**Hand-over after the visit: sealant gun for 600 ml foil packs**

The customer supplies façade and window fitters. They want a hand-squeezed, pistol-type caulking gun for soft 600 ml foil "sausage" packs, which burst if nothing supports them all round. We would make 30,000 a year.

**What it must take**
- Packs 47 to 50 mm across and up to 350 mm long.
- The nozzles fitters already buy: a loose cone up to 44 mm across at its base, on a flange of 52 to 56 mm.

**What it must do**
- Push with 1,500 N for cold, stiff sealant, with no more than 180 N at the end of the trigger (reckoned without friction).
- Give at least 13 ml for each full squeeze in soft sealant.
- Let the fitter drop the pressure with the hand that holds the gun, so that the bead stops. With no pressure in the pack, freeing the gun for reloading should take 25 N at most.
- Push the crushed foil out at the front, yet never ram the nozzle.
- Hang from a 30 mm ladder rung.

**Limits**
- Empty mass 900 g at most.
- Stowed empty, it must fit a tray 570 x 80 x 230 mm.

**Use**
About ten packs a day, outdoors, in gloves, with rain, dust and smeared sealant. It must keep its grip when it gets oily. The full 1,500 N comes now and then, not on every stroke.

**Our side**
We are a hand-tool maker with moulding and press shops. The volume pays for moulds and dies, but not for automatic assembly, so the gun goes together by hand at a bench. Metal comes in stock sizes; there will be no special drawing or extrusion.

The designer's answer:

**What the brief turns into**

A 50 mm pack needs a closed tube. The two-inch size, 51 mm bore, leaves 0.5 mm all round the largest pack. Its area is 2,043 mm², so 1,500 N means 0.73 MPa in the pack, and 13 ml means 6.4 mm of feed. The piston must travel about a pack's length.

**Feed against hand force**

1. **One lever, with its drive pin 13 mm above the pivot.** The trigger's tip is 122 mm from the pivot, so the pull is 1,500 × 13 / 122 = 160 N. A pin at 20 mm would need 246 N. A pin at 8 mm would move only 8 × sin 38° = 4.9 mm, or 10 ml. At 13 mm, a 38° swing moves the drive plate 8.1 mm; 0.6 mm goes on cocking it, which leaves 7.5 mm, or 15.3 ml. The price is 81 mm of movement at the tip.

**Gripping a smooth rod, and letting go**

2. **Tilting plates, not a ratchet.** A toothed rod of 3 mm pitch can waste up to 3 mm, or 6 ml, of a squeeze, and its teeth weaken the rod. A plate with a close hole grips anywhere. One plate drives; a second holds the rod while the first slides back.

3. **Short lands in the holes, for oily rods.** A plate locks when friction exceeds the distance between its biting edges over twice its offset. The drive plate is 4.5 mm thick, but a countersink leaves a 2.7 mm land: 3.24 / (2 × 16) = 0.10. The 3 mm brake plate, pushed 18 mm above the rod, has a 2.15 mm land: 3.08 / (2 × 18) = 0.09. Both are hardened C45, so that their edges bite the softer rod.

4. **One thumb plate frees both.** The brake plate carries a tab below the rod. Pressed upright, it pushes an acetal sleeve 0.75 mm forward, which stands the drive plate nearly upright too. The sleeve's head also holds the resting drive plate at 2.3°, short of its bite at 3.8°.

5. **An 8 mm rod in tempered 42CrMo4.** The brake's offset bends it: 1,500 × 18 / 50.3 mm³ = 540 MPa, too much for mild steel. With the piston forward, some 350 mm stands free and buckles at about 3.3 kN with pinned ends; a 6 mm rod would go at 1.0 kN. The same offset loads the rod's two guides, about 70 mm apart, with 1,500 × 18 / 70 = 390 N.

**A barrel with no thread in its wall**

6. **Aluminium stock tube, 54 x 1.5 mm.** Hoop stress is 0.73 × 51 / (2 × 1.5) = 12.4 MPa, and it weighs 244 g. Steel tube with a 1 mm wall would weigh 470 g and take the gun past 900 g.

7. **Bonded thread collars.** A 1 mm thread cut in the tube would leave 0.5 mm of wall. Nylon collars are bonded on instead, at 1,500 / (π × 54 × 19) = 0.5 MPa, and the tube's flared ends lock them.

8. **A separate rear cap, clamped by a hollow M20 screw.** Moulding the socket into the stock would need an unscrewing core in a mould that parts on its middle plane. Instead, the rear cap shares the front cap's outer form and thread. The screw passes the rod and houses the return spring. A disc spring pressed flat under its head keeps about 3 kN on the plastics as they settle, twice the thrust. Two pegs on the stock stop the cap from turning, and a spacer ring centres it.

**Pushing foil without letting it past**

9. **A polyethylene cup on a dished steel washer.** The rod's shoulder presses at 1,500 / 21 mm² = 71 MPa, which polyethylene can't bear; the washer takes it. The cup's 51.4 mm lip springs into the bore, and four slots let air past.

10. **Stops at both ends.** Drawn back, the washer nests over the screw's head and leaves 351 mm for the pack. Forward, an ear on the rod meets the brake plate with the piston's tip 2 mm inside the mouth.

**Stock and trigger**

11. **Glass-filled nylon for both.** It has half the density of die-cast aluminium. With the fingers centred 80 mm from it, the pivot presses the stock's hub at 1,745 / (7.3 × 10) = 24 MPa through a hardened bush. The bushes also keep the trigger's cheeks apart when the rivets are set.

**Making**

- **Stock:** moulded on its middle plane with side cores for the two bosses, then tapped. Its ribs have 1° of draft.
- **Trigger:** moulded, with a core for a channel that opens rearward.
- **Caps, collars, spacer:** moulded. The caps' thread is 1 mm high on a 2° taper, to come off its core.
- **Piston and sleeve:** moulded, the piston in a straight pull, the sleeve in halves round two core pins.
- **Barrel:** sawn, powder coated with bore and ends masked, flared once the collars are on.
- **Rod:** threaded, bent, plated and baked; one blow pinches up the ear. Bar tempered as sold needs no quench, so it stays straight.
- **Plates:** pressed, holes sized and countersunk, hardened, plated and baked.
- **Piston washer:** pressed and plated.
- **Barrel screw:** turned from hexagon bar.
- **Rivets and bushes:** cold formed; only the bushes are hardened.
- **Return and brake springs:** coiled, plated and baked.
- **Bought:** disc spring 40 x 20.4 x 1.5, M6 thin nut and its washer.

**Assembly**

1. Snap the sleeve into the stock from the front; lay the drive plate in the window.
2. Place the bushes, slip on the trigger and set both rivets.
3. Lay spacer, rear cap and disc spring on the flange.
4. Fit brake spring and brake plate; hold the plate upright and feed the rod in from the rear.
5. Pass return spring and barrel screw over the rod's tip and tighten, with a thread lock made for plastics.
6. Fit piston washer, piston, washer and nut.
7. Bond the collars on the barrel and flare its ends; slide it over the piston and screw it home.
8. Screw on the front cap; test thrust and release.

**Check against the brief**

- **Packs to 50 x 350 mm:** met; bore 51 mm, room 351 mm.
- **Nozzles:** met; the cap's hole is 45 mm, and the flared mouth and cap take flanges of 52 to 56 mm.
- **180 N at the trigger's end for 1,500 N:** met at 160 N, or 164 N with the return spring. Fingers centred 80 mm from the pivot need about 245 N.
- **13 ml in soft sealant:** met, 15.3 ml. At full thrust, play and give may take 1 to 3 mm of the 7.5 mm feed.
- **Dropping the pressure:** within reach of the holding hand, but not always by the tab alone; to be tried in gloves at full thrust. Above an estimated 300 N of trapped thrust the brake jams against the thumb; the user must squeeze, press the tab, then let the trigger go. After a full squeeze the rod can follow the trigger back 7.5 − 0.75 = 6.75 mm before the sleeve frees it, more than the 1 to 3 mm that play and give take up. A user's leaflet, still to be written, must show these three moves; if they can't be made in gloves, the tab must get longer.
- **25 N to free the rod:** met; (19 + 17) × 18 / 40 = 16 N, from the brake spring and the push on the sleeve.
- **Foil out, nozzle safe:** met, by the 2 mm stop.
- **30 mm rung:** met; the hook is 35 mm inside. With the rod right forward, √(33.5² + 22.6²) − 6 = 34 mm stays open between its tail and the stock's rounded corner. That is why the rod runs on for 46.5 mm from ear to hook: with 40 mm less, the stock would leave a mouth of only 15 mm until the rod was drawn back.
- **900 g:** met, 796 g.
- **Tray 570 x 80 x 230 mm:** met; 526 x 69 x 204 mm with the rod right forward, 557 mm long with it drawn back 31 mm.
- **Grip when oily:** to be tested; the plates need friction of 0.10 and 0.09. If one slips, its land must be shortened.
- **Rain, dust and ten packs a day:** to be tested. Stock, trigger cheeks and plates lie over their fatigue limits at 1,500 N, so their life rests on that load staying occasional. This is still open: ten packs take some 390 squeezes a day, and the customer must say how many reach 1,500 N. The life of these parts, and of the rod with its bite marks, must then be worked out before release, and any part that falls short strengthened.

design.py (build123d, millimetres) builds the pieces and their assembly, and ends with product, the parts list, where each made piece names the folder of its shop programs. Its other words: bodies: what moves as one, the first standing still; joins: how the copies of a body hold; joints: a tree, each at 0 in the pose drawn; after: joints that move first; holds_by: the pair that keeps a setting, or hand, or load; flexible: thin and springy; stops: copies that meet at the end of a range; followers: pushed along until they touch; springs: their two ends; order: each copy with the way it comes from, and how far; show: about six seconds of the product at work; stands: false if it is held, hung or bolted down; set: formed after fitting; comes_out: pulls right out; yearly: how many are made in a year; spec: the ratings, loads, sizes and flows of such a product; turn: leaves its place by turning; lead: screwed in along its way; tolerances: datums, sizes and fits that matter, by piece.

FILE: design.py
"""Manual sealant gun for 600 ml sausage packs: 1.5 kN of thrust, 7.5 mm and 15 ml a squeeze."""
from math import cos, radians, tan

from build123d import *


# Side views have x along the rod, rearward from the stock's flange, and y up from the rod.
# Outlines are corners (x, y, radius); a half is a width from the middle plane.
AXIS_HEIGHT = 155
DRAFT, CORE_DRAFT = 1, 0.6
EDGE, PLAY = 0.8, 0.3
FAR = 200  # beyond any moulding

# Barrel and caps
BARREL_D, BARREL_L = 54, 366
BORE = 51  # the two-inch size, for 600 ml packs up to 50 x 350
FLARE, RIM = 1.2, 0.6  # each flared end locks its collar on, and centres a nozzle's flange of 51.5 to 56
# The raised threads are collars, bonded on the tube so that its wall stays whole and its bore smooth
COLLAR_L, COLLAR_BAND, BOND = 19, 2, 0.1  # the band steadies the cap's mouth
# A moulded trapezoid thread; its taper frees it from the core and makes it easy to start
CAP_BORE, CAP_TAPER, CAP_PLAY, CAP_PITCH, CAP_TURNS, CAP_THREAD_Z = 59.5, 2, 0.4, 4, 3, 7.5
RIDGE_H, RIDGE_W, RIDGE_FLANK = 1, 2, 25
CAP_D, CAP_L, CAP_CHAMFER, MOUTH_D, MOUTH_L = 69, 24, 2, 62.5, 1
CAP_FLOOR, CAP_FILLET = 3.5, 1.5
FLUTES, FLUTE_W, FLUTE_L, FLUTE_DEPTH = 6, 20, 21.5, 1.2
NOZZLE_HOLE = 45  # passes the cone of a flanged nozzle

# Barrel joint
SPACER_D, SPACER_T = 47.5, 2
SPIGOT_HOLE, SPIGOT_H = 25, 3  # the spacer's spigot centres the rear cap
KEYS, KEY_D, KEY_HOLE, KEY_R = 2, 4.5, 5, 18  # pegs on the flange stop spacer and cap from turning
SCREW_D, SCREW_PITCH, SCREW_L, SCREW_PLAIN = 20, 2.5, 28, 4  # M20, through the whole of the front boss
SCREW_AF, SCREW_HEAD, SCREW_CHAMFER = 24, 3, 1.6
POCKET_D, POCKET_L = 14, 24  # seat of the return spring, deep so that the rod's guides stand far apart
BARREL_WASHER = (20.4, 40, 1.5)  # a DIN 2093 B 40 disc spring, pressed flat: its rim keeps 3 kN on the cap's floor

# Rod and piston
ROD_D, ROD_L, ROD_CHAMFER, GUIDE_D = 8, 495, 0.8, 8.3
HOOK_X, HOOK_R, HOOK_ANGLE, HOOK_TAIL = 156.5, 21.5, 170, 14.5  # its mouth clears the stock with the rod right forward
EAR_X, EAR_L, EAR_T, EAR_H = 110, 6, 2, 1.5  # ends the stroke on the brake plate, with the piston short of the nozzle
PINCH_D, PINCH_Y = 5, 4.8  # the dents whose metal makes the ear
TIP_D, TIP_L, TIP_HOLE = 6, 7, 6.1  # M6
SINK_D = 10  # countersinks that lead the rod in
NUT_AF, NUT_H = 10, 3  # ISO 4035 M6, only run up snug: it carries none of the thrust
NUT_WASHER = (6.1, 12, 0.5)  # DIN 988
# The piston is a thin polyethylene cup on a dished washer, which takes the thrust and nests over the barrel screw's head.
# Its lip is drawn as moulded: the bore springs it in by 0.2 a side.
DISH_D, DISH_FLAT, DISH_T, DISH_ANGLE, DISH_R = 43, 12, 1.5, 22, 3
PISTON_D, PISTON_T, LIP_RIM, LIP_L, LIP_EDGE = 51.4, 1.3, 6, 7.5, 0.5
GUARD_D, FINGERS, SLOT_W, SLOT_ROOT = 16, 4, 0.8, 23

# Stock
WEB_HALF, RIB_HALF, HUB_HALF = 2.2, 8, 5
FLANGE_D, FLANGE_T, CONE_END = 48, 4.5, 8
BOSS_D, BOSS_END, BOSS_CHAMFER = 28, 21, 1.2
REAR_BOSS_D, REAR_BOSS_FROM, REAR_BOSS_TO = 20, 57, 68.5
SEAT_X = 63.5  # seat of the brake spring
SLEEVE_BORE = [(56, 0), (56, 5.55), (SEAT_X, 5.65), (SEAT_X, 7.5), (REAR_BOSS_TO, 7.6), (REAR_BOSS_TO, 0)]
FLANGE_CORING = [(0, 13.5), (0, 21), (2, 20.5), (4, 14)]
FLANGE_RIBS, FLANGE_RIB_T = 8, 2
PEG, PEG_D = (81.5, 18), 8
PEG_CORE_D, PEG_CORE_L = 3.5, 12  # cored from the far side
PIVOT, HUB_D = (54, -29), 14
STOP_Y, STOP_L, STOP_T, STOP_HALF = -14, 7.5, 2.5, 7
PIP, PIP_D = (75, -23), 4
KEEL_Y = -31.5  # the open trigger rests against the keel
WEB = [(1, 22, 0), (3.5, 34, 3), (26, 34.5, 40), (87.5, 23.5, 6), (87.5, 12, 6), (68, 12, 3), (68, 0, 0), (65, -6, 0),
       (81, -44, 0), (88, -48, 0), (79, -57, 0), (86.5, -130, 0), (83.5, -149, 0), (78, -149, 3), (76, -144, 10),
       (76, -133, 60), (55, -50, 20), (49, KEEL_Y, 10), (31, KEEL_Y, 40), (6.5, -33.5, 5), (1, -22, 0)]
WINDOW = [(20.5, 10.3, 0), (23.5, 12.5, 8), (56.5, 13, 6.5), (57.5, 6, 0), (60.5, -8, 0), (60.5, -22, 5), (44, -23, 20),
          (31, -19, 20), (18, -8, 0)]
NECK_RIB = [(59.5, -7, 1), (59.5, -20.5, 4.5), (46, -22.6, 10), (36, -21, 1), (36, -24, 1), (46, -25, 10),
            (63.5, -23.5, 6), (62.5, -7, 1)]
NECK_RIB_PLAN = [(36.5, 2), (47, HUB_HALF), (FAR, HUB_HALF)]  # it runs out into the web
LAND_X = 74.2  # the top rib ends in a land that backs the brake's fork when the rod's ear ends the stroke
TOP_RIB = [(2, 19, 1), (6.5, 31, 3), (29, 31.5, 40), (73, 23.5, 3), (LAND_X, PEG[1], 5), (LAND_X, 13, 1), (70.5, 13, 1),
           (70.5, 21.5, 2), (64, 23, 1), (64, 4, 1), (61.5, 4, 1), (61.5, 23.3, 2), (29, 28.5, 37), (8.5, 28, 1.5), (5, 18, 1)]
LOW_RIB = [(2.5, -19, 1), (9.5, -31, 5), (33, -29.5, 40), (52, -30, 2), (55, -44.5, 15), (77, -66.5, 1),
           (78.5, -65, 1), (57.5, -43, 12), (54.5, -27, 3), (26, -26.5, 30), (11, -28.5, 3), (5, -17.5, 1)]
LOW_RIB_PLAN = [(0, 11), (28, HUB_HALF), (FAR, HUB_HALF)]  # it narrows to pass between the trigger's cheeks
# The handle's back strap: side view, half the rear view, and control points of half a section.
# Its thumb spur is hollowed from the front for an even wall
STRAP_SIDE = [(62.5, -3, 0), (77, -42, 14), (87.5, -48, 2.5), (76.5, -55, 11), (85, -134, 70), (80.5, -156, 1.5),
              (85, -156, 3), (90, -137, 60), (80.5, -55.5, 10), (93, -47.5, 2.5), (81, -41, 12), (66.5, -3, 0)]
STRAP_REAR = [(0, -3, 0), (0, -156, 0), (10, -156, 6), (11.5, -140, 80), (11.5, -45, 200), (9, -3, 0)]
STRAP_SECTION = [(0, 0.9), (0, 1.12), (1.28, 1.25)]
STRAP_LEVELS = (-5, -AXIS_HEIGHT, 60)

# Trigger, from its pivot
SWING = 38
DRIVE_PIN = (1, 13)
CHEEK_HALF, NOSE_DEPTH = 10, 5
HORN, TOE, HORN_Y = (-33, -6, 1), (-64, -104, 1.2), KEEL_Y - PIVOT[1]
FINGER_SIDE = [(-35.5, 0, 0), (-25, -12.5, 16), (-25, -26, 14), (-41.5, -43, 35), (-43.5, -80, 30), (-54, -94, 30),
               (-78, -106, 0), (15, -106, 0), (15, 0, 0)]
FINGER_REAR = [(0, 0, 0), (0, -106, 0), (6.5, -106, 0), (8.8, -18, 100), (9.4, -8, 100), (9.4, 0, 0)]
FINGER_LEVELS = (-1, -105, 26)
TRIGGER_SIDE = [(-21, HORN_Y, 10), (-18, HORN_Y, 1), (-10.5, 5, 25), (-1, 21.5, 6.5), (9.5, 18, 7.5), (13, 5, 25),
                (10.5, -7, 15), (-23.5, -46, 30), (-33, -81, 45), (-51, -97.5, 40), TOE, (-45, -20, 1), HORN]
CHEEK = [(-22, 0, 0), (-22, 25, 0), (17, 25, 0), (17, -26, 0)]
GAP_HALF, CHANNEL_R = 5.4, 2
CHANNEL = [(-19, 30, 0), (-19, -5.5, 1), (-27, -7, 2.1), (-21.5, -14, 10), (-21, -27, 15), (-37.5, -44, 28),
           (-39, -81, 25), (-57, -103, 0), (40, -103, 0), (40, 30, 0)]
PIN_HOLE, RIVET_HOLE = 7.5, 5.1
BUSH_D, BUSH_L = 7.3, 10.7  # on each rivet: a hard bearing that keeps the cheeks apart
RIVET_D, RIVET_HEAD_D, RIVET_HEAD_H = 5, 9, 1.5  # semi-tubular, its head on the far side
HOLLOW_D, HOLLOW_WALL, HOLLOW_L, CLINCH_D, CLINCH_H = 3.8, 0.5, 1.5, 8, 0.9

# Plates, sleeve and springs. Each plate tilts until opposite edges of its hole bite the softer rod.
# A countersink in its rear face leaves a short land, so that the drive plate locks itself from a friction of 0.10
# and the brake from 0.09. At rest the sleeve's head holds the drive plate off its bite, and the brake alone holds the rod.
DRIVE_T, DRIVE_HOLE, DRIVE_TILT, DRIVE_BITE = 4.5, 8.2, 2.3, 3.8
DRIVE_SINK = 11.8
DRIVE_HALF = [(10, 11, 5), (10, -6, 4), (4.8, -9, 2), (4.8, -20, 1.5)]
BRAKE_T, BRAKE_HOLE, BRAKE_TILT = 3, 8.3, 6.5
BRAKE_HALF = [(11, -31, 10.5), (11, 22, 3), (2.6, 22, 3), (2.6, 11, 1.5)]
TAB_Y, TAB_R, TAB_ANGLE = -13, 6, 25
DIMPLE_D, DIMPLE, FORM_SIZE = 15, 0.5, 40
SLEEVE_D, SLEEVE_HEAD_D, SLEEVE_L = 10.9, 13, 22.5  # on release it stands the drive plate upright
# The sleeve is the rod's rear bearing: barbs on two tongues catch behind its bore, so that the rod can't drag it along
BARB_D, BARB_L, BARB_LAND, SLEEVE_FLOAT = 12.1, 2.5, 0.5, 1.2
TONGUE_W, TONGUE_L, TONGUE_SLIT = 4, 6.5, 1
RETURN_SPRING = dict(wire=1.2, outer=12.8, active_coils=10, free_length=68)  # evenly pitched
BRAKE_SPRING = dict(wire=1.1, outer=14.6, active_coils=3.5, free_length=21.5)

# What follows from the sizes; a plate's x is that of the middle of its land
SLOPE, CORE_SLOPE, FLANK, DRIVE_LEAN, BITE_LEAN, BRAKE_LEAN = (
    tan(radians(a)) for a in (DRAFT, CORE_DRAFT, RIDGE_FLANK, DRIVE_TILT, DRIVE_BITE, BRAKE_TILT))
DRIVE_PLATE, BRAKE_PLATE = (half + [(-x, y, r) for x, y, r in half[::-1]] for half in (DRIVE_HALF, BRAKE_HALF))
DRIVE_LAND, BRAKE_LAND = DRIVE_T - (DRIVE_SINK - DRIVE_HOLE) / 2, BRAKE_T - (SINK_D - BRAKE_HOLE) / 2
DRIVE_BACK, BRAKE_BACK = DRIVE_T - DRIVE_LAND / 2, BRAKE_T + DIMPLE - BRAKE_LAND / 2
PIN = (PIVOT[0] + DRIVE_PIN[0], PIVOT[1] + DRIVE_PIN[1])
RIVET_GRIP = 2 * CHEEK_HALF
BARREL_X = -SPACER_T - CAP_FLOOR
MOUTH_X = BARREL_X - BARREL_L
COLLAR_Z, COLLAR_D = CAP_FLOOR + RIM, CAP_BORE - CAP_PLAY - 2 * RIDGE_H
SCREW_X = BARREL_X - BARREL_WASHER[2]
POCKET_X = SCREW_X + SCREW_L - POCKET_L
SHOULDER_X = HOOK_X - ROD_L + TIP_L
DISH_H = (DISH_D - DISH_FLAT) / 2 * tan(radians(DISH_ANGLE))
PISTON_X, NUT_SEAT_X = SHOULDER_X + DISH_H - DISH_T, SHOULDER_X - DISH_T - PISTON_T
STOP_X = PEG[0] - PEG_D / 2 - BRAKE_T
DRIVE_X = PIN[0] - (BUSH_D / 2 + DRIVE_BACK) / cos(radians(DRIVE_TILT)) - PIN[1] * DRIVE_LEAN
BRAKE_X = PEG[0] - (PEG_D / 2 + BRAKE_BACK) / cos(radians(BRAKE_TILT)) + PEG[1] * BRAKE_LEAN
RELEASED_X = PEG[0] - PEG_D / 2 - BRAKE_BACK
SLEEVE_X = round(DRIVE_X + DRIVE_BACK + SLEEVE_HEAD_D / 2 * DRIVE_LEAN, 2)
SLEEVE_HEAD, BARB_Z = REAR_BOSS_FROM - SLEEVE_X, SEAT_X + SLEEVE_FLOAT - SLEEVE_X
RETURN_L = round(DRIVE_X - DRIVE_LAND / 2 - RETURN_SPRING["outer"] / 2 * DRIVE_LEAN - POCKET_X, 2)
BRAKE_L = round(BRAKE_X - BRAKE_LAND / 2 - BRAKE_SPRING["outer"] / 2 * BRAKE_LEAN - SEAT_X, 2)
STROKE = (Vector(DRIVE_PIN) - Vector(DRIVE_PIN).rotate(Axis.Z, SWING)).dot(Vector(1, -BITE_LEAN))
FEED = round(STROKE - (SLEEVE_HEAD_D / 2 - PIN[1]) * (BITE_LEAN - DRIVE_LEAN), 1)
HEAD_NEST = (DISH_D - SCREW_AF / cos(radians(30))) / 2 * tan(radians(DISH_ANGLE))
RETRACT = SCREW_X - SCREW_HEAD + HEAD_NEST - PISTON_X - DISH_T / cos(radians(DISH_ANGLE))
ADVANCE = EAR_X - (EAR_L - BRAKE_HOLE + ROD_D) / 2 - RELEASED_X - BRAKE_LAND / 2
UP = (Align.CENTER, Align.CENTER, Align.MIN)


def outline(corners):
    """A face with rounded corners."""
    with BuildSketch() as sketch:
        with BuildLine():
            FilletPolyline([c[:2] for c in corners], radius=[c[2] for c in corners], close=True)
        make_face()
    return sketch.face()


def slab(corners, half, edge=EDGE):
    """An outline drawn out to both sides of the parting plane, with draft and rounded edges."""
    with BuildPart() as part:
        extrude(outline(corners), half, taper=DRAFT)
        if edge:
            fillet(faces().sort_by(Axis.Z)[-1].edges(), edge)
        mirror(about=Plane.XY)
    return part.part


def turned(points, axis=Axis.Z):
    """A profile of (radius, z) turned about z, or of (x, radius) about x."""
    with BuildPart() as part:
        with BuildSketch(Plane.XZ if axis == Axis.Z else Plane.XY):
            Polygon(*points, align=None)
        revolve(axis=axis)
    return part.part


def ring(bore, outside, length):
    with BuildPart() as part:
        Cylinder(outside / 2, length, align=UP)
        Hole(bore / 2)
    return part.part


def drafted(size, z):
    """A point (radius, z) on a cone that widens toward the cap's mouth."""
    return size / 2 + z * tan(radians(CAP_TAPER)), z


def ridge(size, way, start):
    """A coarse thread that stands outward (1) or inward (-1) from such a cone."""
    root, _ = drafted(size, start)
    half = [(root + way * h, RIDGE_W / 2 - FLANK * h) for h in (-PLAY, RIDGE_H)]
    helix, arcs = Helix(CAP_PITCH, CAP_TURNS * CAP_PITCH, root, (0, 0, start), cone_angle=CAP_TAPER).edge(), 2 * CAP_TURNS
    with BuildPart() as part:
        with BuildSketch(Plane.XZ):
            Polygon(*[(r, start + w) for r, w in half], *[(r, start - w) for r, w in half[::-1]], align=None)
        sweep(path=Wire([helix.trim(i / arcs, (i + 1) / arcs) for i in range(arcs)]), is_frenet=True)
    return part.part


def plan(points):
    """All that lies within a view from above, given as (x, half)."""
    with BuildPart() as part:
        with BuildSketch(Plane.XZ):
            Polygon(*points, *[(x, -half) for x, half in points[::-1] if half], align=None)
        extrude(amount=FAR, both=True)
    return part.part


def stations(side_view, rear_view, top, bottom, steps):
    """Evenly spaced planes for a loft, each with its front, back and half from the two views."""
    views = outline(side_view), outline(rear_view)
    for i in range(steps + 1):
        plane = Plane.XZ.offset((top - bottom) * i / steps - top)
        (front, back), (_, half) = (sorted(v.X for v in (view & plane).vertices()) for view in views)
        yield plane, front, back, half


def flange_coring():
    """Pockets in the flange's face; the ribs between them bear the barrel screw's clamp."""
    with BuildPart() as pockets:
        add(turned(FLANGE_CORING, Axis.X))
        with BuildSketch(Plane.YZ.offset(FLANGE_T)):
            with PolarLocations((FLANGE_D + SCREW_D) / 4, FLANGE_RIBS, 180 / FLANGE_RIBS):
                Rectangle((FLANGE_D - SCREW_D) / 2, FLANGE_RIB_T)
        extrude(amount=-FLANGE_T, taper=DRAFT, mode=Mode.SUBTRACT)
    return pockets.part


def make_stock(screw_hole=SCREW_D):
    with BuildPart() as stock:
        # lower rib, which runs on round the pivot into the handle
        add(slab(LOW_RIB, RIB_HALF))
        add(plan(LOW_RIB_PLAN), mode=Mode.INTERSECT)
        # top rib, web, blends at the ribs' roots, and window
        add([slab(TOP_RIB, RIB_HALF), slab(WEB, WEB_HALF, edge=0)])
        fillet([e for face in faces().sort_by(SortBy.AREA)[-2:] for root in face.inner_wires() for e in root.edges()], EDGE)
        extrude(outline(WINDOW), WEB_HALF, both=True, mode=Mode.SUBTRACT)
        # neck rib, between the trigger's cheeks, which carries the handle's moment past the drive pin
        with BuildPart():
            add(slab(NECK_RIB, HUB_HALF))
            add(plan(NECK_RIB_PLAN), mode=Mode.INTERSECT)
        # back strap
        for plane, front, back, half in stations(STRAP_SIDE, STRAP_REAR, *STRAP_LEVELS):
            near = [(front + u * (back - front), v * half) for u, v in STRAP_SECTION]
            with BuildSketch(plane):
                with BuildLine():
                    crown = Bezier(*near, (near[-1][0], 0), *[(u, -v) for u, v in near[::-1]])
                    Polyline(crown @ 1, (front - 2 * SLOPE * half, 0), crown @ 0)
                make_face()
        loft()
        # flange and front boss
        with BuildPart():
            flange, boss, edge = FLANGE_D / 2, BOSS_D / 2, BOSS_END - BOSS_CHAMFER
            add(turned([(0, 0), (0, flange), (FLANGE_T, flange), (CONE_END, boss), (edge, boss), (edge + boss, 0)], Axis.X))
            add(plan([(0, FAR), (BOSS_END - SLOPE * FAR, FAR), (BOSS_END, 0)]), mode=Mode.INTERSECT)
        # rear boss
        with BuildPart():
            with BuildSketch(Plane.YZ):
                Circle(REAR_BOSS_D / 2)
            extrude(amount=REAR_BOSS_TO)
            add(plan([(REAR_BOSS_FROM, 0), (REAR_BOSS_FROM + SLOPE * FAR, FAR), (FAR, FAR)]), mode=Mode.INTERSECT)
        # brake pegs and pivot hub
        for place, size, half in ((PEG, PEG_D, RIB_HALF), (PIVOT, HUB_D, HUB_HALF)):
            with BuildSketch():
                with Locations(place):
                    Circle(size / 2)
            extrude(amount=half, both=True, taper=CORE_DRAFT)
        # brake stop and the pip under it
        root, upper, lower = STOP_X - STOP_L, STOP_Y + STOP_T / 2, STOP_Y - STOP_T / 2
        add(slab([(root, lower, 1), (STOP_X, lower, 1), (STOP_X, upper, 1), (root, upper, 1)], STOP_HALF))
        with Locations(PIP):
            Cylinder(PIP_D / 2, PIP_D, rotation=(0, -90, 0), align=UP)
        # cored flange, sleeve bore, cored peg, screw hole and pivot hole
        add([flange_coring(), turned(SLEEVE_BORE, Axis.X)], mode=Mode.SUBTRACT)
        with Locations((*PEG, -RIB_HALF)):
            Cone(PEG_CORE_D / 2, PEG_CORE_D / 2 - SLOPE * PEG_CORE_L, PEG_CORE_L, align=UP, mode=Mode.SUBTRACT)
        Cylinder(screw_hole / 2, BOSS_END + EDGE, rotation=(0, 90, 0), align=UP, mode=Mode.SUBTRACT)
        with Locations(PIVOT):
            Hole(PIN_HOLE / 2)
        # keys for the rear cap
        with BuildSketch(Plane.YZ.offset(FLANGE_T)):
            with PolarLocations(KEY_R, KEYS, 90):
                Circle(KEY_D / 2)
        extrude(amount=-FLANGE_T - SPACER_T - SPIGOT_H, taper=CORE_DRAFT)
    return stock.part


def trigger_channel():
    """The room in which the handle nests, open to the rear."""
    with BuildPart() as channel:
        with BuildSketch(Plane.XY.offset(GAP_HALF).rotated((0, -CORE_DRAFT, 0))):
            add(outline(CHANNEL))
        extrude(amount=-CHEEK_HALF)
        fillet(faces().sort_by(Axis.Z)[-1].edges(), CHANNEL_R)
        split(bisect_by=Plane.XY)
        mirror(about=Plane.XY)
    return channel.part


def make_trigger():
    with BuildPart() as trigger:
        # finger face, rounded, and narrowing toward the tip
        for plane, front, back, half in stations(FINGER_SIDE, FINGER_REAR, *FINGER_LEVELS):
            with BuildSketch(plane):
                with BuildLine():
                    nose = EllipticalCenterArc((front + NOSE_DEPTH, 0), NOSE_DEPTH, half, start_angle=90, arc_size=180)
                    Polyline(nose @ 1, (back, -half), (back, half), nose @ 0)
                make_face()
        loft()
        add(slab(TRIGGER_SIDE, CHEEK_HALF + EDGE, edge=0), mode=Mode.INTERSECT)
        fillet([edges().sort_by_distance(corner[:2])[0] for corner in (HORN, TOE)], EDGE)
        # flat cheeks and channel
        with BuildPart():
            add(slab(TRIGGER_SIDE, CHEEK_HALF, EDGE / 2))
            extrude(outline(CHEEK), FAR, both=True, mode=Mode.INTERSECT)
        add(trigger_channel(), mode=Mode.SUBTRACT)
        with Locations((0, 0), DRIVE_PIN):
            Hole(RIVET_HOLE / 2)
    return trigger.part


def make_rivet():
    head, shank, hollow, clinch = (size / 2 for size in (RIVET_HEAD_D, RIVET_D, HOLLOW_D, CLINCH_D))
    top = RIVET_GRIP + CLINCH_H
    with BuildPart() as rivet:
        with BuildSketch(Plane.XZ):
            add(outline([(0, -RIVET_HEAD_H, 0), (head, -RIVET_HEAD_H, EDGE), (head, 0, 0), (shank, 0, 0),
                         (shank, RIVET_GRIP, 0), (clinch, RIVET_GRIP, 0), (clinch, top, EDGE), (hollow, top, EDGE),
                         (hollow, RIVET_GRIP - HOLLOW_WALL, 0), (0, RIVET_GRIP - HOLLOW_L, 0)]))
        revolve()
    return rivet.part


def make_rivet_bush():
    with BuildPart() as bush:
        Cylinder(BUSH_D / 2, BUSH_L)
        chamfer(edges().filter_by(GeomType.CIRCLE), PLAY)
        Hole(RIVET_HOLE / 2)
    return bush.part

def cap(hole):
    rim, floor, lean = CAP_D / 2, CAP_D / 2 - FLUTE_DEPTH, CORE_SLOPE * CAP_L
    with BuildPart() as part:
        Cone(rim - lean, rim, CAP_L, align=UP)
        chamfer(edges().sort_by(Axis.Z)[0], CAP_CHAMFER)
        fillet(edges().sort_by(Axis.Z)[-1], EDGE)
        # flutes, which run out at the closed end
        with BuildPart(mode=Mode.SUBTRACT):
            with BuildSketch():
                with PolarLocations(rim, FLUTES):
                    Rectangle(FLUTE_W / 2, FLUTE_W)
            extrude(amount=FLUTE_L, taper=DRAFT)
            Cone(floor - lean, floor, CAP_L, align=UP, mode=Mode.SUBTRACT)
        # hole, socket, a mouth that leads the barrel in, and thread
        with BuildSketch(Plane.XZ):
            add(outline([(0, 0, 0), (hole / 2, 0, 0), (hole / 2 + SLOPE * CAP_FLOOR, CAP_FLOOR, 0),
                         (*drafted(CAP_BORE, CAP_FLOOR), CAP_FILLET), (*drafted(CAP_BORE, CAP_L - MOUTH_L), 0),
                         (MOUTH_D / 2, CAP_L, 0), (0, CAP_L, 0)]))
        revolve(mode=Mode.SUBTRACT)
        add(ridge(CAP_BORE, -1, CAP_THREAD_Z))
    return part.part


def make_front_cap():
    return cap(NOZZLE_HOLE)


def make_rear_cap():
    with BuildPart() as part:
        add(cap(SPIGOT_HOLE))
        with PolarLocations(KEY_R, KEYS):
            Hole(KEY_HOLE / 2)
    return part.part


def make_barrel():
    end = [(BORE / 2, FLARE), (BORE / 2 + FLARE, 0), (BARREL_D / 2 + FLARE, 0), (BARREL_D / 2 + FLARE, RIM), (BARREL_D / 2, RIM + FLARE)]
    return turned(end + [(r, BARREL_L - z) for r, z in end[::-1]])


def make_thread_collar():
    """Drawn where it sits in a cap."""
    bore, lean, top, band = (BARREL_D + BOND) / 2, CORE_SLOPE * COLLAR_L, COLLAR_Z + COLLAR_L, CAP_BORE - CAP_PLAY
    with BuildPart() as collar:
        add(turned([(bore, top), (bore + lean, COLLAR_Z + FLARE - lean), (bore + FLARE, COLLAR_Z), drafted(COLLAR_D, COLLAR_Z),
                    drafted(COLLAR_D, top - COLLAR_BAND), drafted(band, top - COLLAR_BAND + PLAY), drafted(band, top - EDGE),
                    (COLLAR_D / 2, top)]))
        add(ridge(COLLAR_D, 1, CAP_THREAD_Z - RIDGE_W + FLANK * (CAP_BORE - COLLAR_D) / 2 - BOND / 2))
    return collar.part


def make_spacer_ring():
    with BuildPart() as spacer:
        Cylinder(SPACER_D / 2, SPACER_T, align=UP)
        Cylinder((SPIGOT_HOLE - PLAY) / 2, SPACER_T + SPIGOT_H, align=UP)
        Hole((SCREW_D + PLAY) / 2)
        with PolarLocations(KEY_R, KEYS):
            Hole(KEY_HOLE / 2)
    return spacer.part


def make_barrel_screw():
    with BuildPart() as screw:
        Cylinder(SCREW_D / 2, SCREW_L, align=UP)
        chamfer(edges().sort_by(Axis.Z)[-1], SCREW_CHAMFER)
        with BuildSketch():
            RegularPolygon(SCREW_AF / 2, 6, major_radius=False)
        extrude(amount=-SCREW_HEAD)
        with Locations((0, 0, SCREW_L)):
            CounterBoreHole(GUIDE_D / 2, POCKET_D / 2, POCKET_L)
        with Locations((0, 0, SCREW_L - POCKET_L)):
            CounterSinkHole(GUIDE_D / 2, SINK_D / 2, counter_sink_angle=90)
    return screw.part


def make_rod(pinched=True):
    shoulder = Plane.YZ.offset(TIP_L - ROD_L)
    with BuildPart() as rod:
        with BuildLine():
            shank = Line(shoulder.origin, (0, 0))
            hook = JernArc(shank @ 1, shank % 1, HOOK_R, HOOK_ANGLE)
            tail = PolarLine(hook @ 1, HOOK_TAIL, HOOK_ANGLE)
        with BuildSketch(shoulder):
            Circle(ROD_D / 2)
        sweep()
        chamfer(faces().sort_by_distance(tail @ 1)[0].edges(), ROD_CHAMFER)
        with BuildSketch(shoulder):
            Circle(TIP_D / 2)
        extrude(amount=-TIP_L)
        if pinched:
            with BuildSketch(Plane.XY.offset(EAR_T / 2), Plane.XY.offset(-EAR_T / 2 - ROD_D)):
                with Locations((EAR_X - HOOK_X, PINCH_Y)):
                    Circle(PINCH_D / 2)
            extrude(amount=ROD_D, mode=Mode.SUBTRACT)
            with BuildSketch():
                with Locations((EAR_X - HOOK_X, ROD_D / 2)):
                    Trapezoid(EAR_L + 2 * EAR_H, 2 * EAR_H, 45)
                fillet(vertices().group_by(Axis.Y)[-1], EAR_H)
            extrude(amount=EAR_T / 2, both=True)
    return rod.part


def dish(thickness, side, reach=DISH_D / 2):
    """A wall on one side of the face that piston and washer share."""
    with BuildPart() as wall:
        with BuildSketch(Plane.XZ):
            with BuildLine():
                rim = (reach, (DISH_D / 2 - reach) * tan(radians(DISH_ANGLE)))
                FilletPolyline((0, DISH_H), (DISH_FLAT / 2, DISH_H), rim, radius=DISH_R + DISH_T)
                offset(amount=thickness, side=side)
            make_face()
        revolve()
    return wall.part


def make_piston_washer():
    with BuildPart() as washer:
        add(dish(DISH_T, Side.RIGHT, DISH_D))
        Cylinder(DISH_D / 2, DISH_D, mode=Mode.INTERSECT)
        Hole(TIP_HOLE / 2)
    return washer.part


def make_piston():
    root, rim, guard, crown = DISH_D / 2, PISTON_D / 2, GUARD_D / 2, DISH_H - DISH_T + TIP_L
    with BuildPart() as piston:
        add(dish(PISTON_T, Side.LEFT))
        # flared lip, and a ring that keeps the foil off the nut
        with BuildSketch(Plane.XZ):
            Polygon((root, 0), (root + PISTON_T, 0), (rim, LIP_RIM), (rim, LIP_L), (rim - LIP_EDGE, LIP_L), (root, PISTON_T / 2), align=None)
            add(outline([(guard, DISH_H - PLAY, 0), (guard + PISTON_T + PLAY, DISH_H - EDGE, 0),
                         (guard + PISTON_T + PLAY / 2, crown, LIP_EDGE), (guard + PLAY / 2, crown, LIP_EDGE)]))
        revolve()
        # slots in the lip let air past
        with PolarLocations(SLOT_ROOT, FINGERS, 180 / FINGERS):
            Box(LIP_L, SLOT_W, LIP_L, align=(Align.MIN, Align.CENTER, Align.MIN), mode=Mode.SUBTRACT)
        Hole(TIP_HOLE / 2)
    return piston.part


def make_piston_nut():
    with BuildPart() as nut:
        with BuildSketch():
            RegularPolygon(NUT_AF / 2, 6, major_radius=False)
        extrude(amount=NUT_H)
        Hole(TIP_D / 2)
    return nut.part


def make_drive_plate():
    with BuildPart() as plate:
        extrude(outline(DRIVE_PLATE), DRIVE_T / 2, both=True)
        with Locations((0, 0, DRIVE_T / 2)):
            CounterSinkHole(DRIVE_HOLE / 2, DRIVE_SINK / 2, counter_sink_angle=90)
    return plate.part


def brake_form():
    """Sheet with the bend of the thumb tab and the dimple round the hole."""
    with BuildPart() as form:
        with BuildSketch(Plane.YZ):
            with BuildLine():
                flat = Line((FORM_SIZE, DIMPLE), (TAB_Y, DIMPLE))
                bend = JernArc(flat @ 1, flat % 1, TAB_R + BRAKE_T / 2, -TAB_ANGLE)
                PolarLine(bend @ 1, FORM_SIZE, direction=bend % 1)
            trace(line_width=BRAKE_T)
        extrude(amount=FORM_SIZE, both=True)
        for z, r, mode in ((-BRAKE_T / 2, DIMPLE_D / 2 + DIMPLE, Mode.ADD), (BRAKE_T / 2, DIMPLE_D / 2, Mode.SUBTRACT)):
            with Locations((0, 0, z)):
                Cone(r - 2 * DIMPLE, r, DIMPLE, align=UP, mode=mode)
    return form.part


def make_brake_plate():
    with BuildPart() as plate:
        add(brake_form())
        extrude(outline(BRAKE_PLATE), FORM_SIZE, both=True, mode=Mode.INTERSECT)
        with Locations((0, 0, BRAKE_T / 2)):
            CounterSinkHole(BRAKE_HOLE / 2, SINK_D / 2, counter_sink_angle=90)
    return plate.part


def sleeve_tube():
    guide, shank, head, lean = GUIDE_D / 2, SLEEVE_D / 2, SLEEVE_HEAD_D / 2, CORE_SLOPE * SLEEVE_L / 2
    return turned([(guide, SLEEVE_L / 2), (guide + lean, 0), (head - SLOPE * SLEEVE_HEAD, 0), (head, SLEEVE_HEAD),
                   (shank, SLEEVE_HEAD), (shank - CORE_SLOPE * (SLEEVE_L - SLEEVE_HEAD), SLEEVE_L),
                   (guide + lean + PLAY, SLEEVE_L), (guide + lean, SLEEVE_L - EDGE)])


def make_release_sleeve():
    root, barb = (SLEEVE_D - PLAY) / 2, BARB_D / 2
    with BuildPart() as sleeve:
        add(turned([(root, BARB_Z), (barb, BARB_Z), (barb, BARB_Z + BARB_LAND), (root, BARB_Z + BARB_L)]))
        Box(TONGUE_W, FAR, FAR, mode=Mode.INTERSECT)
        add(sleeve_tube())
        # slits free the tongues, which spring in on the way through the bore
        with BuildSketch(Plane.XZ):
            with Locations((0, BARB_Z + TONGUE_L)):
                Rectangle(TONGUE_W + 2 * TONGUE_SLIT, TONGUE_L + TONGUE_SLIT, align=(Align.CENTER, Align.MAX))
                Rectangle(TONGUE_W, TONGUE_L, align=(Align.CENTER, Align.MAX), mode=Mode.SUBTRACT)
            fillet(vertices().group_by(Axis.Y)[-1], EDGE / 2)
        extrude(amount=BARB_D, both=True, mode=Mode.SUBTRACT)
    return sleeve.part


def coil(spring, length):
    return ring(spring["outer"] - 2 * spring["wire"], spring["outer"], length)


def make_return_spring():
    return coil(RETURN_SPRING, RETURN_L)


def make_brake_spring():
    return coil(BRAKE_SPRING, BRAKE_L)


def at(x, y=0):
    """A point of the side view in the product's frame."""
    return [x, 0, AXIS_HEIGHT + y]


def side(x, y=0):
    return Location(at(x, y), (90, 0, 0))


def rearward(x, tilt=0, shift=0):
    return side(x) * Rot(Z=tilt) * Rot(Y=90) * Pos(Z=shift)


def forward(x):
    return side(x) * Rot(Y=-90)


def thread(male, size, pitch, start, end, along=(0, 0, 1)):
    return {"male": male, "d": size, "pitch": pitch, "from": [start * a for a in along], "to": [end * a for a in along]}


AHEAD, BEHIND, NEAR_SIDE, FAR_SIDE = [-1, 0, 0], [1, 0, 0], [0, -1, 0], [0, 1, 0]
NYLON = {"material": "PA6-GF30", "finish": "#404144 plastic"}
PLATED = {"material": "steel C45", "finish": "zinc steel"}
ACETAL = {**NYLON, "material": "acetal (POM)"}
THRUST, DRAWN_BACK = 1500, 190

if __name__ == "__main__":
    rivet, bush, collar = make_rivet(), make_rivet_bush(), make_thread_collar()
    assembly = Compound(children=[
        side(0) * make_stock(),  # Stock-1
        side(*PIVOT) * make_trigger(),  # Trigger-1
        *[side(*place) * Pos(Z=-CHEEK_HALF) * rivet for place in (PIVOT, PIN)],  # Rivet
        *[side(*place) * bush for place in (PIVOT, PIN)],  # Rivet bush
        forward(0) * make_spacer_ring(),  # Spacer ring-1
        forward(-SPACER_T) * make_rear_cap(),  # Rear cap-1
        forward(BARREL_X) * ring(*BARREL_WASHER),  # Barrel washer-1
        rearward(SCREW_X) * make_barrel_screw(),  # Barrel screw-1
        forward(BARREL_X) * make_barrel(),  # Barrel-1
        *[end * collar for end in (forward(-SPACER_T), rearward(MOUTH_X - CAP_FLOOR))],  # Thread collar
        rearward(MOUTH_X - CAP_FLOOR) * make_front_cap(),  # Front cap-1
        side(HOOK_X) * make_rod(),  # Rod-1
        forward(PISTON_X) * make_piston_washer(),  # Piston washer-1
        forward(PISTON_X) * make_piston(),  # Piston-1
        forward(NUT_SEAT_X) * ring(*NUT_WASHER),  # Nut washer-1
        forward(NUT_SEAT_X - NUT_WASHER[2]) * make_piston_nut(),  # Piston nut-1
        rearward(POCKET_X) * make_return_spring(),  # Return spring-1
        rearward(DRIVE_X, -DRIVE_TILT, (DRIVE_T - DRIVE_LAND) / 2) * make_drive_plate(),  # Drive plate-1
        rearward(SLEEVE_X) * make_release_sleeve(),  # Release sleeve-1
        rearward(SEAT_X) * make_brake_spring(),  # Brake spring-1
        rearward(BRAKE_X, BRAKE_TILT, (BRAKE_T - BRAKE_LAND) / 2) * make_brake_plate(),  # Brake plate-1
    ])

product = {
    "name": "Sausage caulking gun, 600 ml",
    "yearly": 30000,
    "pieces": {
        "Stock": {"folder": "stock", **NYLON, "threads": [thread(False, SCREW_D, SCREW_PITCH, 0, BOSS_END, BEHIND)]},
        "Trigger": {"folder": "trigger", **NYLON},
        "Rivet": {"folder": "rivet", "material": "cold-heading steel C10C", "finish": "zinc steel", "set": True},
        "Rivet bush": {"folder": "rivet_bush", "material": "bolt steel 23MnB4", "finish": "zinc steel"},
        "Spacer ring": {"folder": "spacer_ring", "material": "acetal (POM)", "finish": "#dba02a plastic"},
        "Rear cap": {"folder": "rear_cap", **ACETAL},
        "Front cap": {"folder": "front_cap", **ACETAL},
        "Barrel": {"folder": "barrel", "material": "aluminium 6063-T6", "finish": "#1440b4 paint", "set": True},
        "Thread collar": {"folder": "thread_collar", **NYLON, "finish": "#1440b4 plastic"},
        "Barrel screw": {"folder": "barrel_screw", "material": "free-cutting steel 11SMnPb30", "finish": "blackened steel",  # black zinc
                         "threads": [thread(True, SCREW_D, SCREW_PITCH, SCREW_L, SCREW_PLAIN)]},
        "Barrel washer": {"bought": "disc spring DIN 2093 40 x 20.4 x 1.5", "material": "steel", "finish": "zinc steel"},
        "Rod": {"folder": "rod", "material": "alloy steel 42CrMo4", "finish": "zinc steel"},
        "Piston": {"folder": "piston", "material": "HDPE", "finish": "white plastic", "flexible": True},
        "Piston washer": {"folder": "piston_washer", "material": "structural steel S355", "finish": "zinc steel"},
        "Nut washer": {"bought": "washer DIN 988 6 x 12 x 0.5", "material": "steel", "finish": "zinc steel"},
        "Piston nut": {"bought": "ISO4035 M6"},
        "Drive plate": {"folder": "drive_plate", **PLATED},
        "Brake plate": {"folder": "brake_plate", **PLATED},
        "Release sleeve": {"folder": "release_sleeve", "material": "acetal (POM)", "finish": "black plastic"},
        "Return spring": {"folder": "return_spring", "material": "spring steel", "finish": "zinc steel"},
        "Brake spring": {"folder": "brake_spring", "material": "spring steel", "finish": "blackened steel"},  # black zinc
    },
    "bodies": {
        "frame": ["Stock-1"],
        "trigger": ["Trigger-1", "Rivet-1", "Rivet-2", "Rivet bush-1", "Rivet bush-2"],
        "drive plate": ["Drive plate-1"],
        "brake": ["Brake plate-1"],
        "sleeve": ["Release sleeve-1"],
        "rod": ["Rod-1", "Piston washer-1", "Piston-1", "Nut washer-1", "Piston nut-1"],
        "cap": ["Front cap-1"],
    },
    # The glue is epoxy in the collars, and thread lock on the piston nut and the barrel screw
    "joins": [["Rivet-1", "Trigger-1", "stake"], ["Rivet-2", "Trigger-1", "stake"],
              *[["Barrel-1", f"Thread collar-{n}", how] for n in (1, 2) for how in ("glue", "stake")],
              ["Piston nut-1", "Rod-1", "glue"], ["Barrel screw-1", "Stock-1", "glue"], ["Release sleeve-1", "Stock-1", "snap"]],
    # On a squeeze the cocked drive plate carries the rod with it, and the brake holds the rod while the plate slides back.
    "joints": [
        {"name": "squeeze", "type": "hinge", "on": "frame", "moves": "trigger", "at": at(*PIVOT), "axis": NEAR_SIDE,
         "range": [0, SWING]},
        {"name": "feed", "type": "turn-slide", "on": "frame", "moves": "drive plate", "at": at(DRIVE_X, PIN[1]),
         "axis": AHEAD, "about": NEAR_SIDE, "range": {"slide": [0, STROKE], "turn": [DRIVE_TILT - DRIVE_BITE, DRIVE_TILT]}},
        {"name": "release", "type": "hinge", "on": "frame", "moves": "brake", "axis": FAR_SIDE,
         "at": at((BRAKE_X + RELEASED_X) / 2, (BRAKE_X - RELEASED_X) / BRAKE_LEAN), "range": [0, BRAKE_TILT]},
        {"name": "sleeve", "type": "slide", "on": "frame", "moves": "sleeve", "at": at(SEAT_X), "axis": AHEAD,
         "range": [0, SLEEVE_FLOAT]},
        # Only the way back needs the release
        {"name": "plunger", "type": "slide", "on": "frame", "moves": "rod", "at": at(0), "axis": BEHIND,
         "range": [-ADVANCE, RETRACT], "after": {"release": BRAKE_TILT}, "holds_by": ["Brake plate-1", "Rod-1"]},
        {"name": "uncap", "type": "screw", "on": "frame", "moves": "cap", "at": at(MOUTH_X), "axis": AHEAD,
         "pitch": CAP_PITCH, "range": [0, 360 * (CAP_L - CAP_FLOOR) / CAP_PITCH], "comes_out": True},
    ],
    "stops": [
        {"joint": "squeeze", "at": 0, "between": ["Trigger-1", "Stock-1"]},
        {"joint": "squeeze", "at": SWING, "between": ["Trigger-1", "Stock-1"]},
        {"joint": "release", "at": 0, "between": ["Brake plate-1", "Rod-1"]},
        {"joint": "release", "at": BRAKE_TILT, "between": ["Brake plate-1", "Stock-1"]},
        {"joint": "sleeve", "at": 0, "between": ["Release sleeve-1", "Stock-1"]},
        {"joint": "sleeve", "at": SLEEVE_FLOAT, "between": ["Release sleeve-1", "Stock-1"]},
        {"joint": "plunger", "at": RETRACT, "between": ["Piston washer-1", "Barrel screw-1"]},
        {"joint": "plunger", "at": -ADVANCE, "between": ["Rod-1", "Brake plate-1"]},
        {"joint": "uncap", "at": 0, "between": ["Front cap-1", "Barrel-1"]},
    ],
    "followers": [
        {"joint": "feed.slide", "between": ["Drive plate-1", "Rivet bush-2"], "toward": -1},
        {"joint": "sleeve", "between": ["Release sleeve-1", "Brake plate-1"], "toward": -1},
        {"joint": "feed.turn", "between": ["Drive plate-1", "Release sleeve-1"], "toward": -1},
    ],
    "springs": [
        {"copy": "Return spring-1", "from": ["frame", at(POCKET_X)], "to": ["drive plate", at(POCKET_X + RETURN_L)]},
        {"copy": "Brake spring-1", "from": ["frame", at(SEAT_X)], "to": ["brake", at(SEAT_X + BRAKE_L)]},
    ],
    # The rod goes in with the thumb on the brake and the drive plate still unsprung; spring and screw follow over its tip
    "order": [
        {"put": ["Stock-1"]},
        {"put": ["Release sleeve-1"], "from": AHEAD, "travel": 90},
        {"put": ["Drive plate-1"], "from": NEAR_SIDE, "travel": 40},
        {"put": ["Rivet bush-1", "Rivet bush-2"], "from": NEAR_SIDE, "travel": 40},
        {"put": ["Trigger-1"], "from": [-1, 0, -1], "travel": 60},
        {"put": ["Rivet-1", "Rivet-2"], "from": FAR_SIDE, "travel": 40},
        {"put": ["Spacer ring-1"], "from": AHEAD, "travel": 20},
        {"put": ["Rear cap-1"], "from": AHEAD, "travel": 20},
        {"put": ["Barrel washer-1"], "from": AHEAD, "travel": 30},
        {"put": ["Brake spring-1"], "from": BEHIND, "travel": 40},
        {"put": ["Brake plate-1"], "path": [[2, 0, -15], [30, 0, 5]]},
        {"put": ["Rod-1"], "from": BEHIND, "travel": ROD_L},
        {"put": ["Return spring-1"], "from": AHEAD, "travel": ROD_L},
        {"put": ["Barrel screw-1"], "from": AHEAD, "travel": BARREL_L},
        {"put": ["Piston washer-1"], "from": AHEAD, "travel": 20},
        {"put": ["Piston-1"], "from": AHEAD, "travel": 30},
        {"put": ["Nut washer-1"], "from": AHEAD, "travel": 20},
        {"put": ["Piston nut-1"], "from": AHEAD, "travel": 20},
        {"group": "barrel", "steps": [{"put": ["Barrel-1"]}, {"put": ["Thread collar-1"], "from": BEHIND, "travel": 30},
                                      {"put": ["Thread collar-2"], "from": AHEAD, "travel": 30}]},
        {"put": ["@barrel"], "path": [[-CAP_L, 0, 0], [-BARREL_L, 0, 0]], "lead": CAP_PITCH, "at": at(0)},
        {"put": ["Front cap-1"], "from": AHEAD, "travel": CAP_L, "lead": CAP_PITCH, "at": at(0)},
    ],
    "show": [
        {"move": {"release": BRAKE_TILT}, "seconds": 0.4},
        {"move": {"plunger": DRAWN_BACK}, "seconds": 1.4},
        {"move": {"release": 0}, "seconds": 0.3},
        *[step for n in (1, 2, 3, 4) for step in (
            {"move": {"squeeze": SWING, "plunger": DRAWN_BACK - n * FEED}, "seconds": 0.6},
            {"move": {"squeeze": 0}, "seconds": 0.4})],
    ],
    "stands": False,
    # The smallest lip still presses on the widest bore of drawn tube to EN 754
    "tolerances": {"Barrel": {"features": [{"at": [BORE / 2, 0, BARREL_L / 2], "size": [-0.2, 0.2]}]},
                   "Piston": {"features": [{"at": [PISTON_D / 2, 0, (LIP_RIM + LIP_L) / 2], "size": [-0.15, 0.15]}]}},
    "spec": {
        "size": [557, 69, 204],
        "work": [{"drive": "squeeze", "by": "hand", "out": "feed.slide", "travel": 7.5, "newtons": THRUST}],
        "loads": [{"on": "Piston-1", "newtons": THRUST, "way": BEHIND}, {"on": "Front cap-1", "newtons": THRUST, "way": AHEAD},
                  {"in": "Barrel-1", "bar": 7.5}],
    },
}
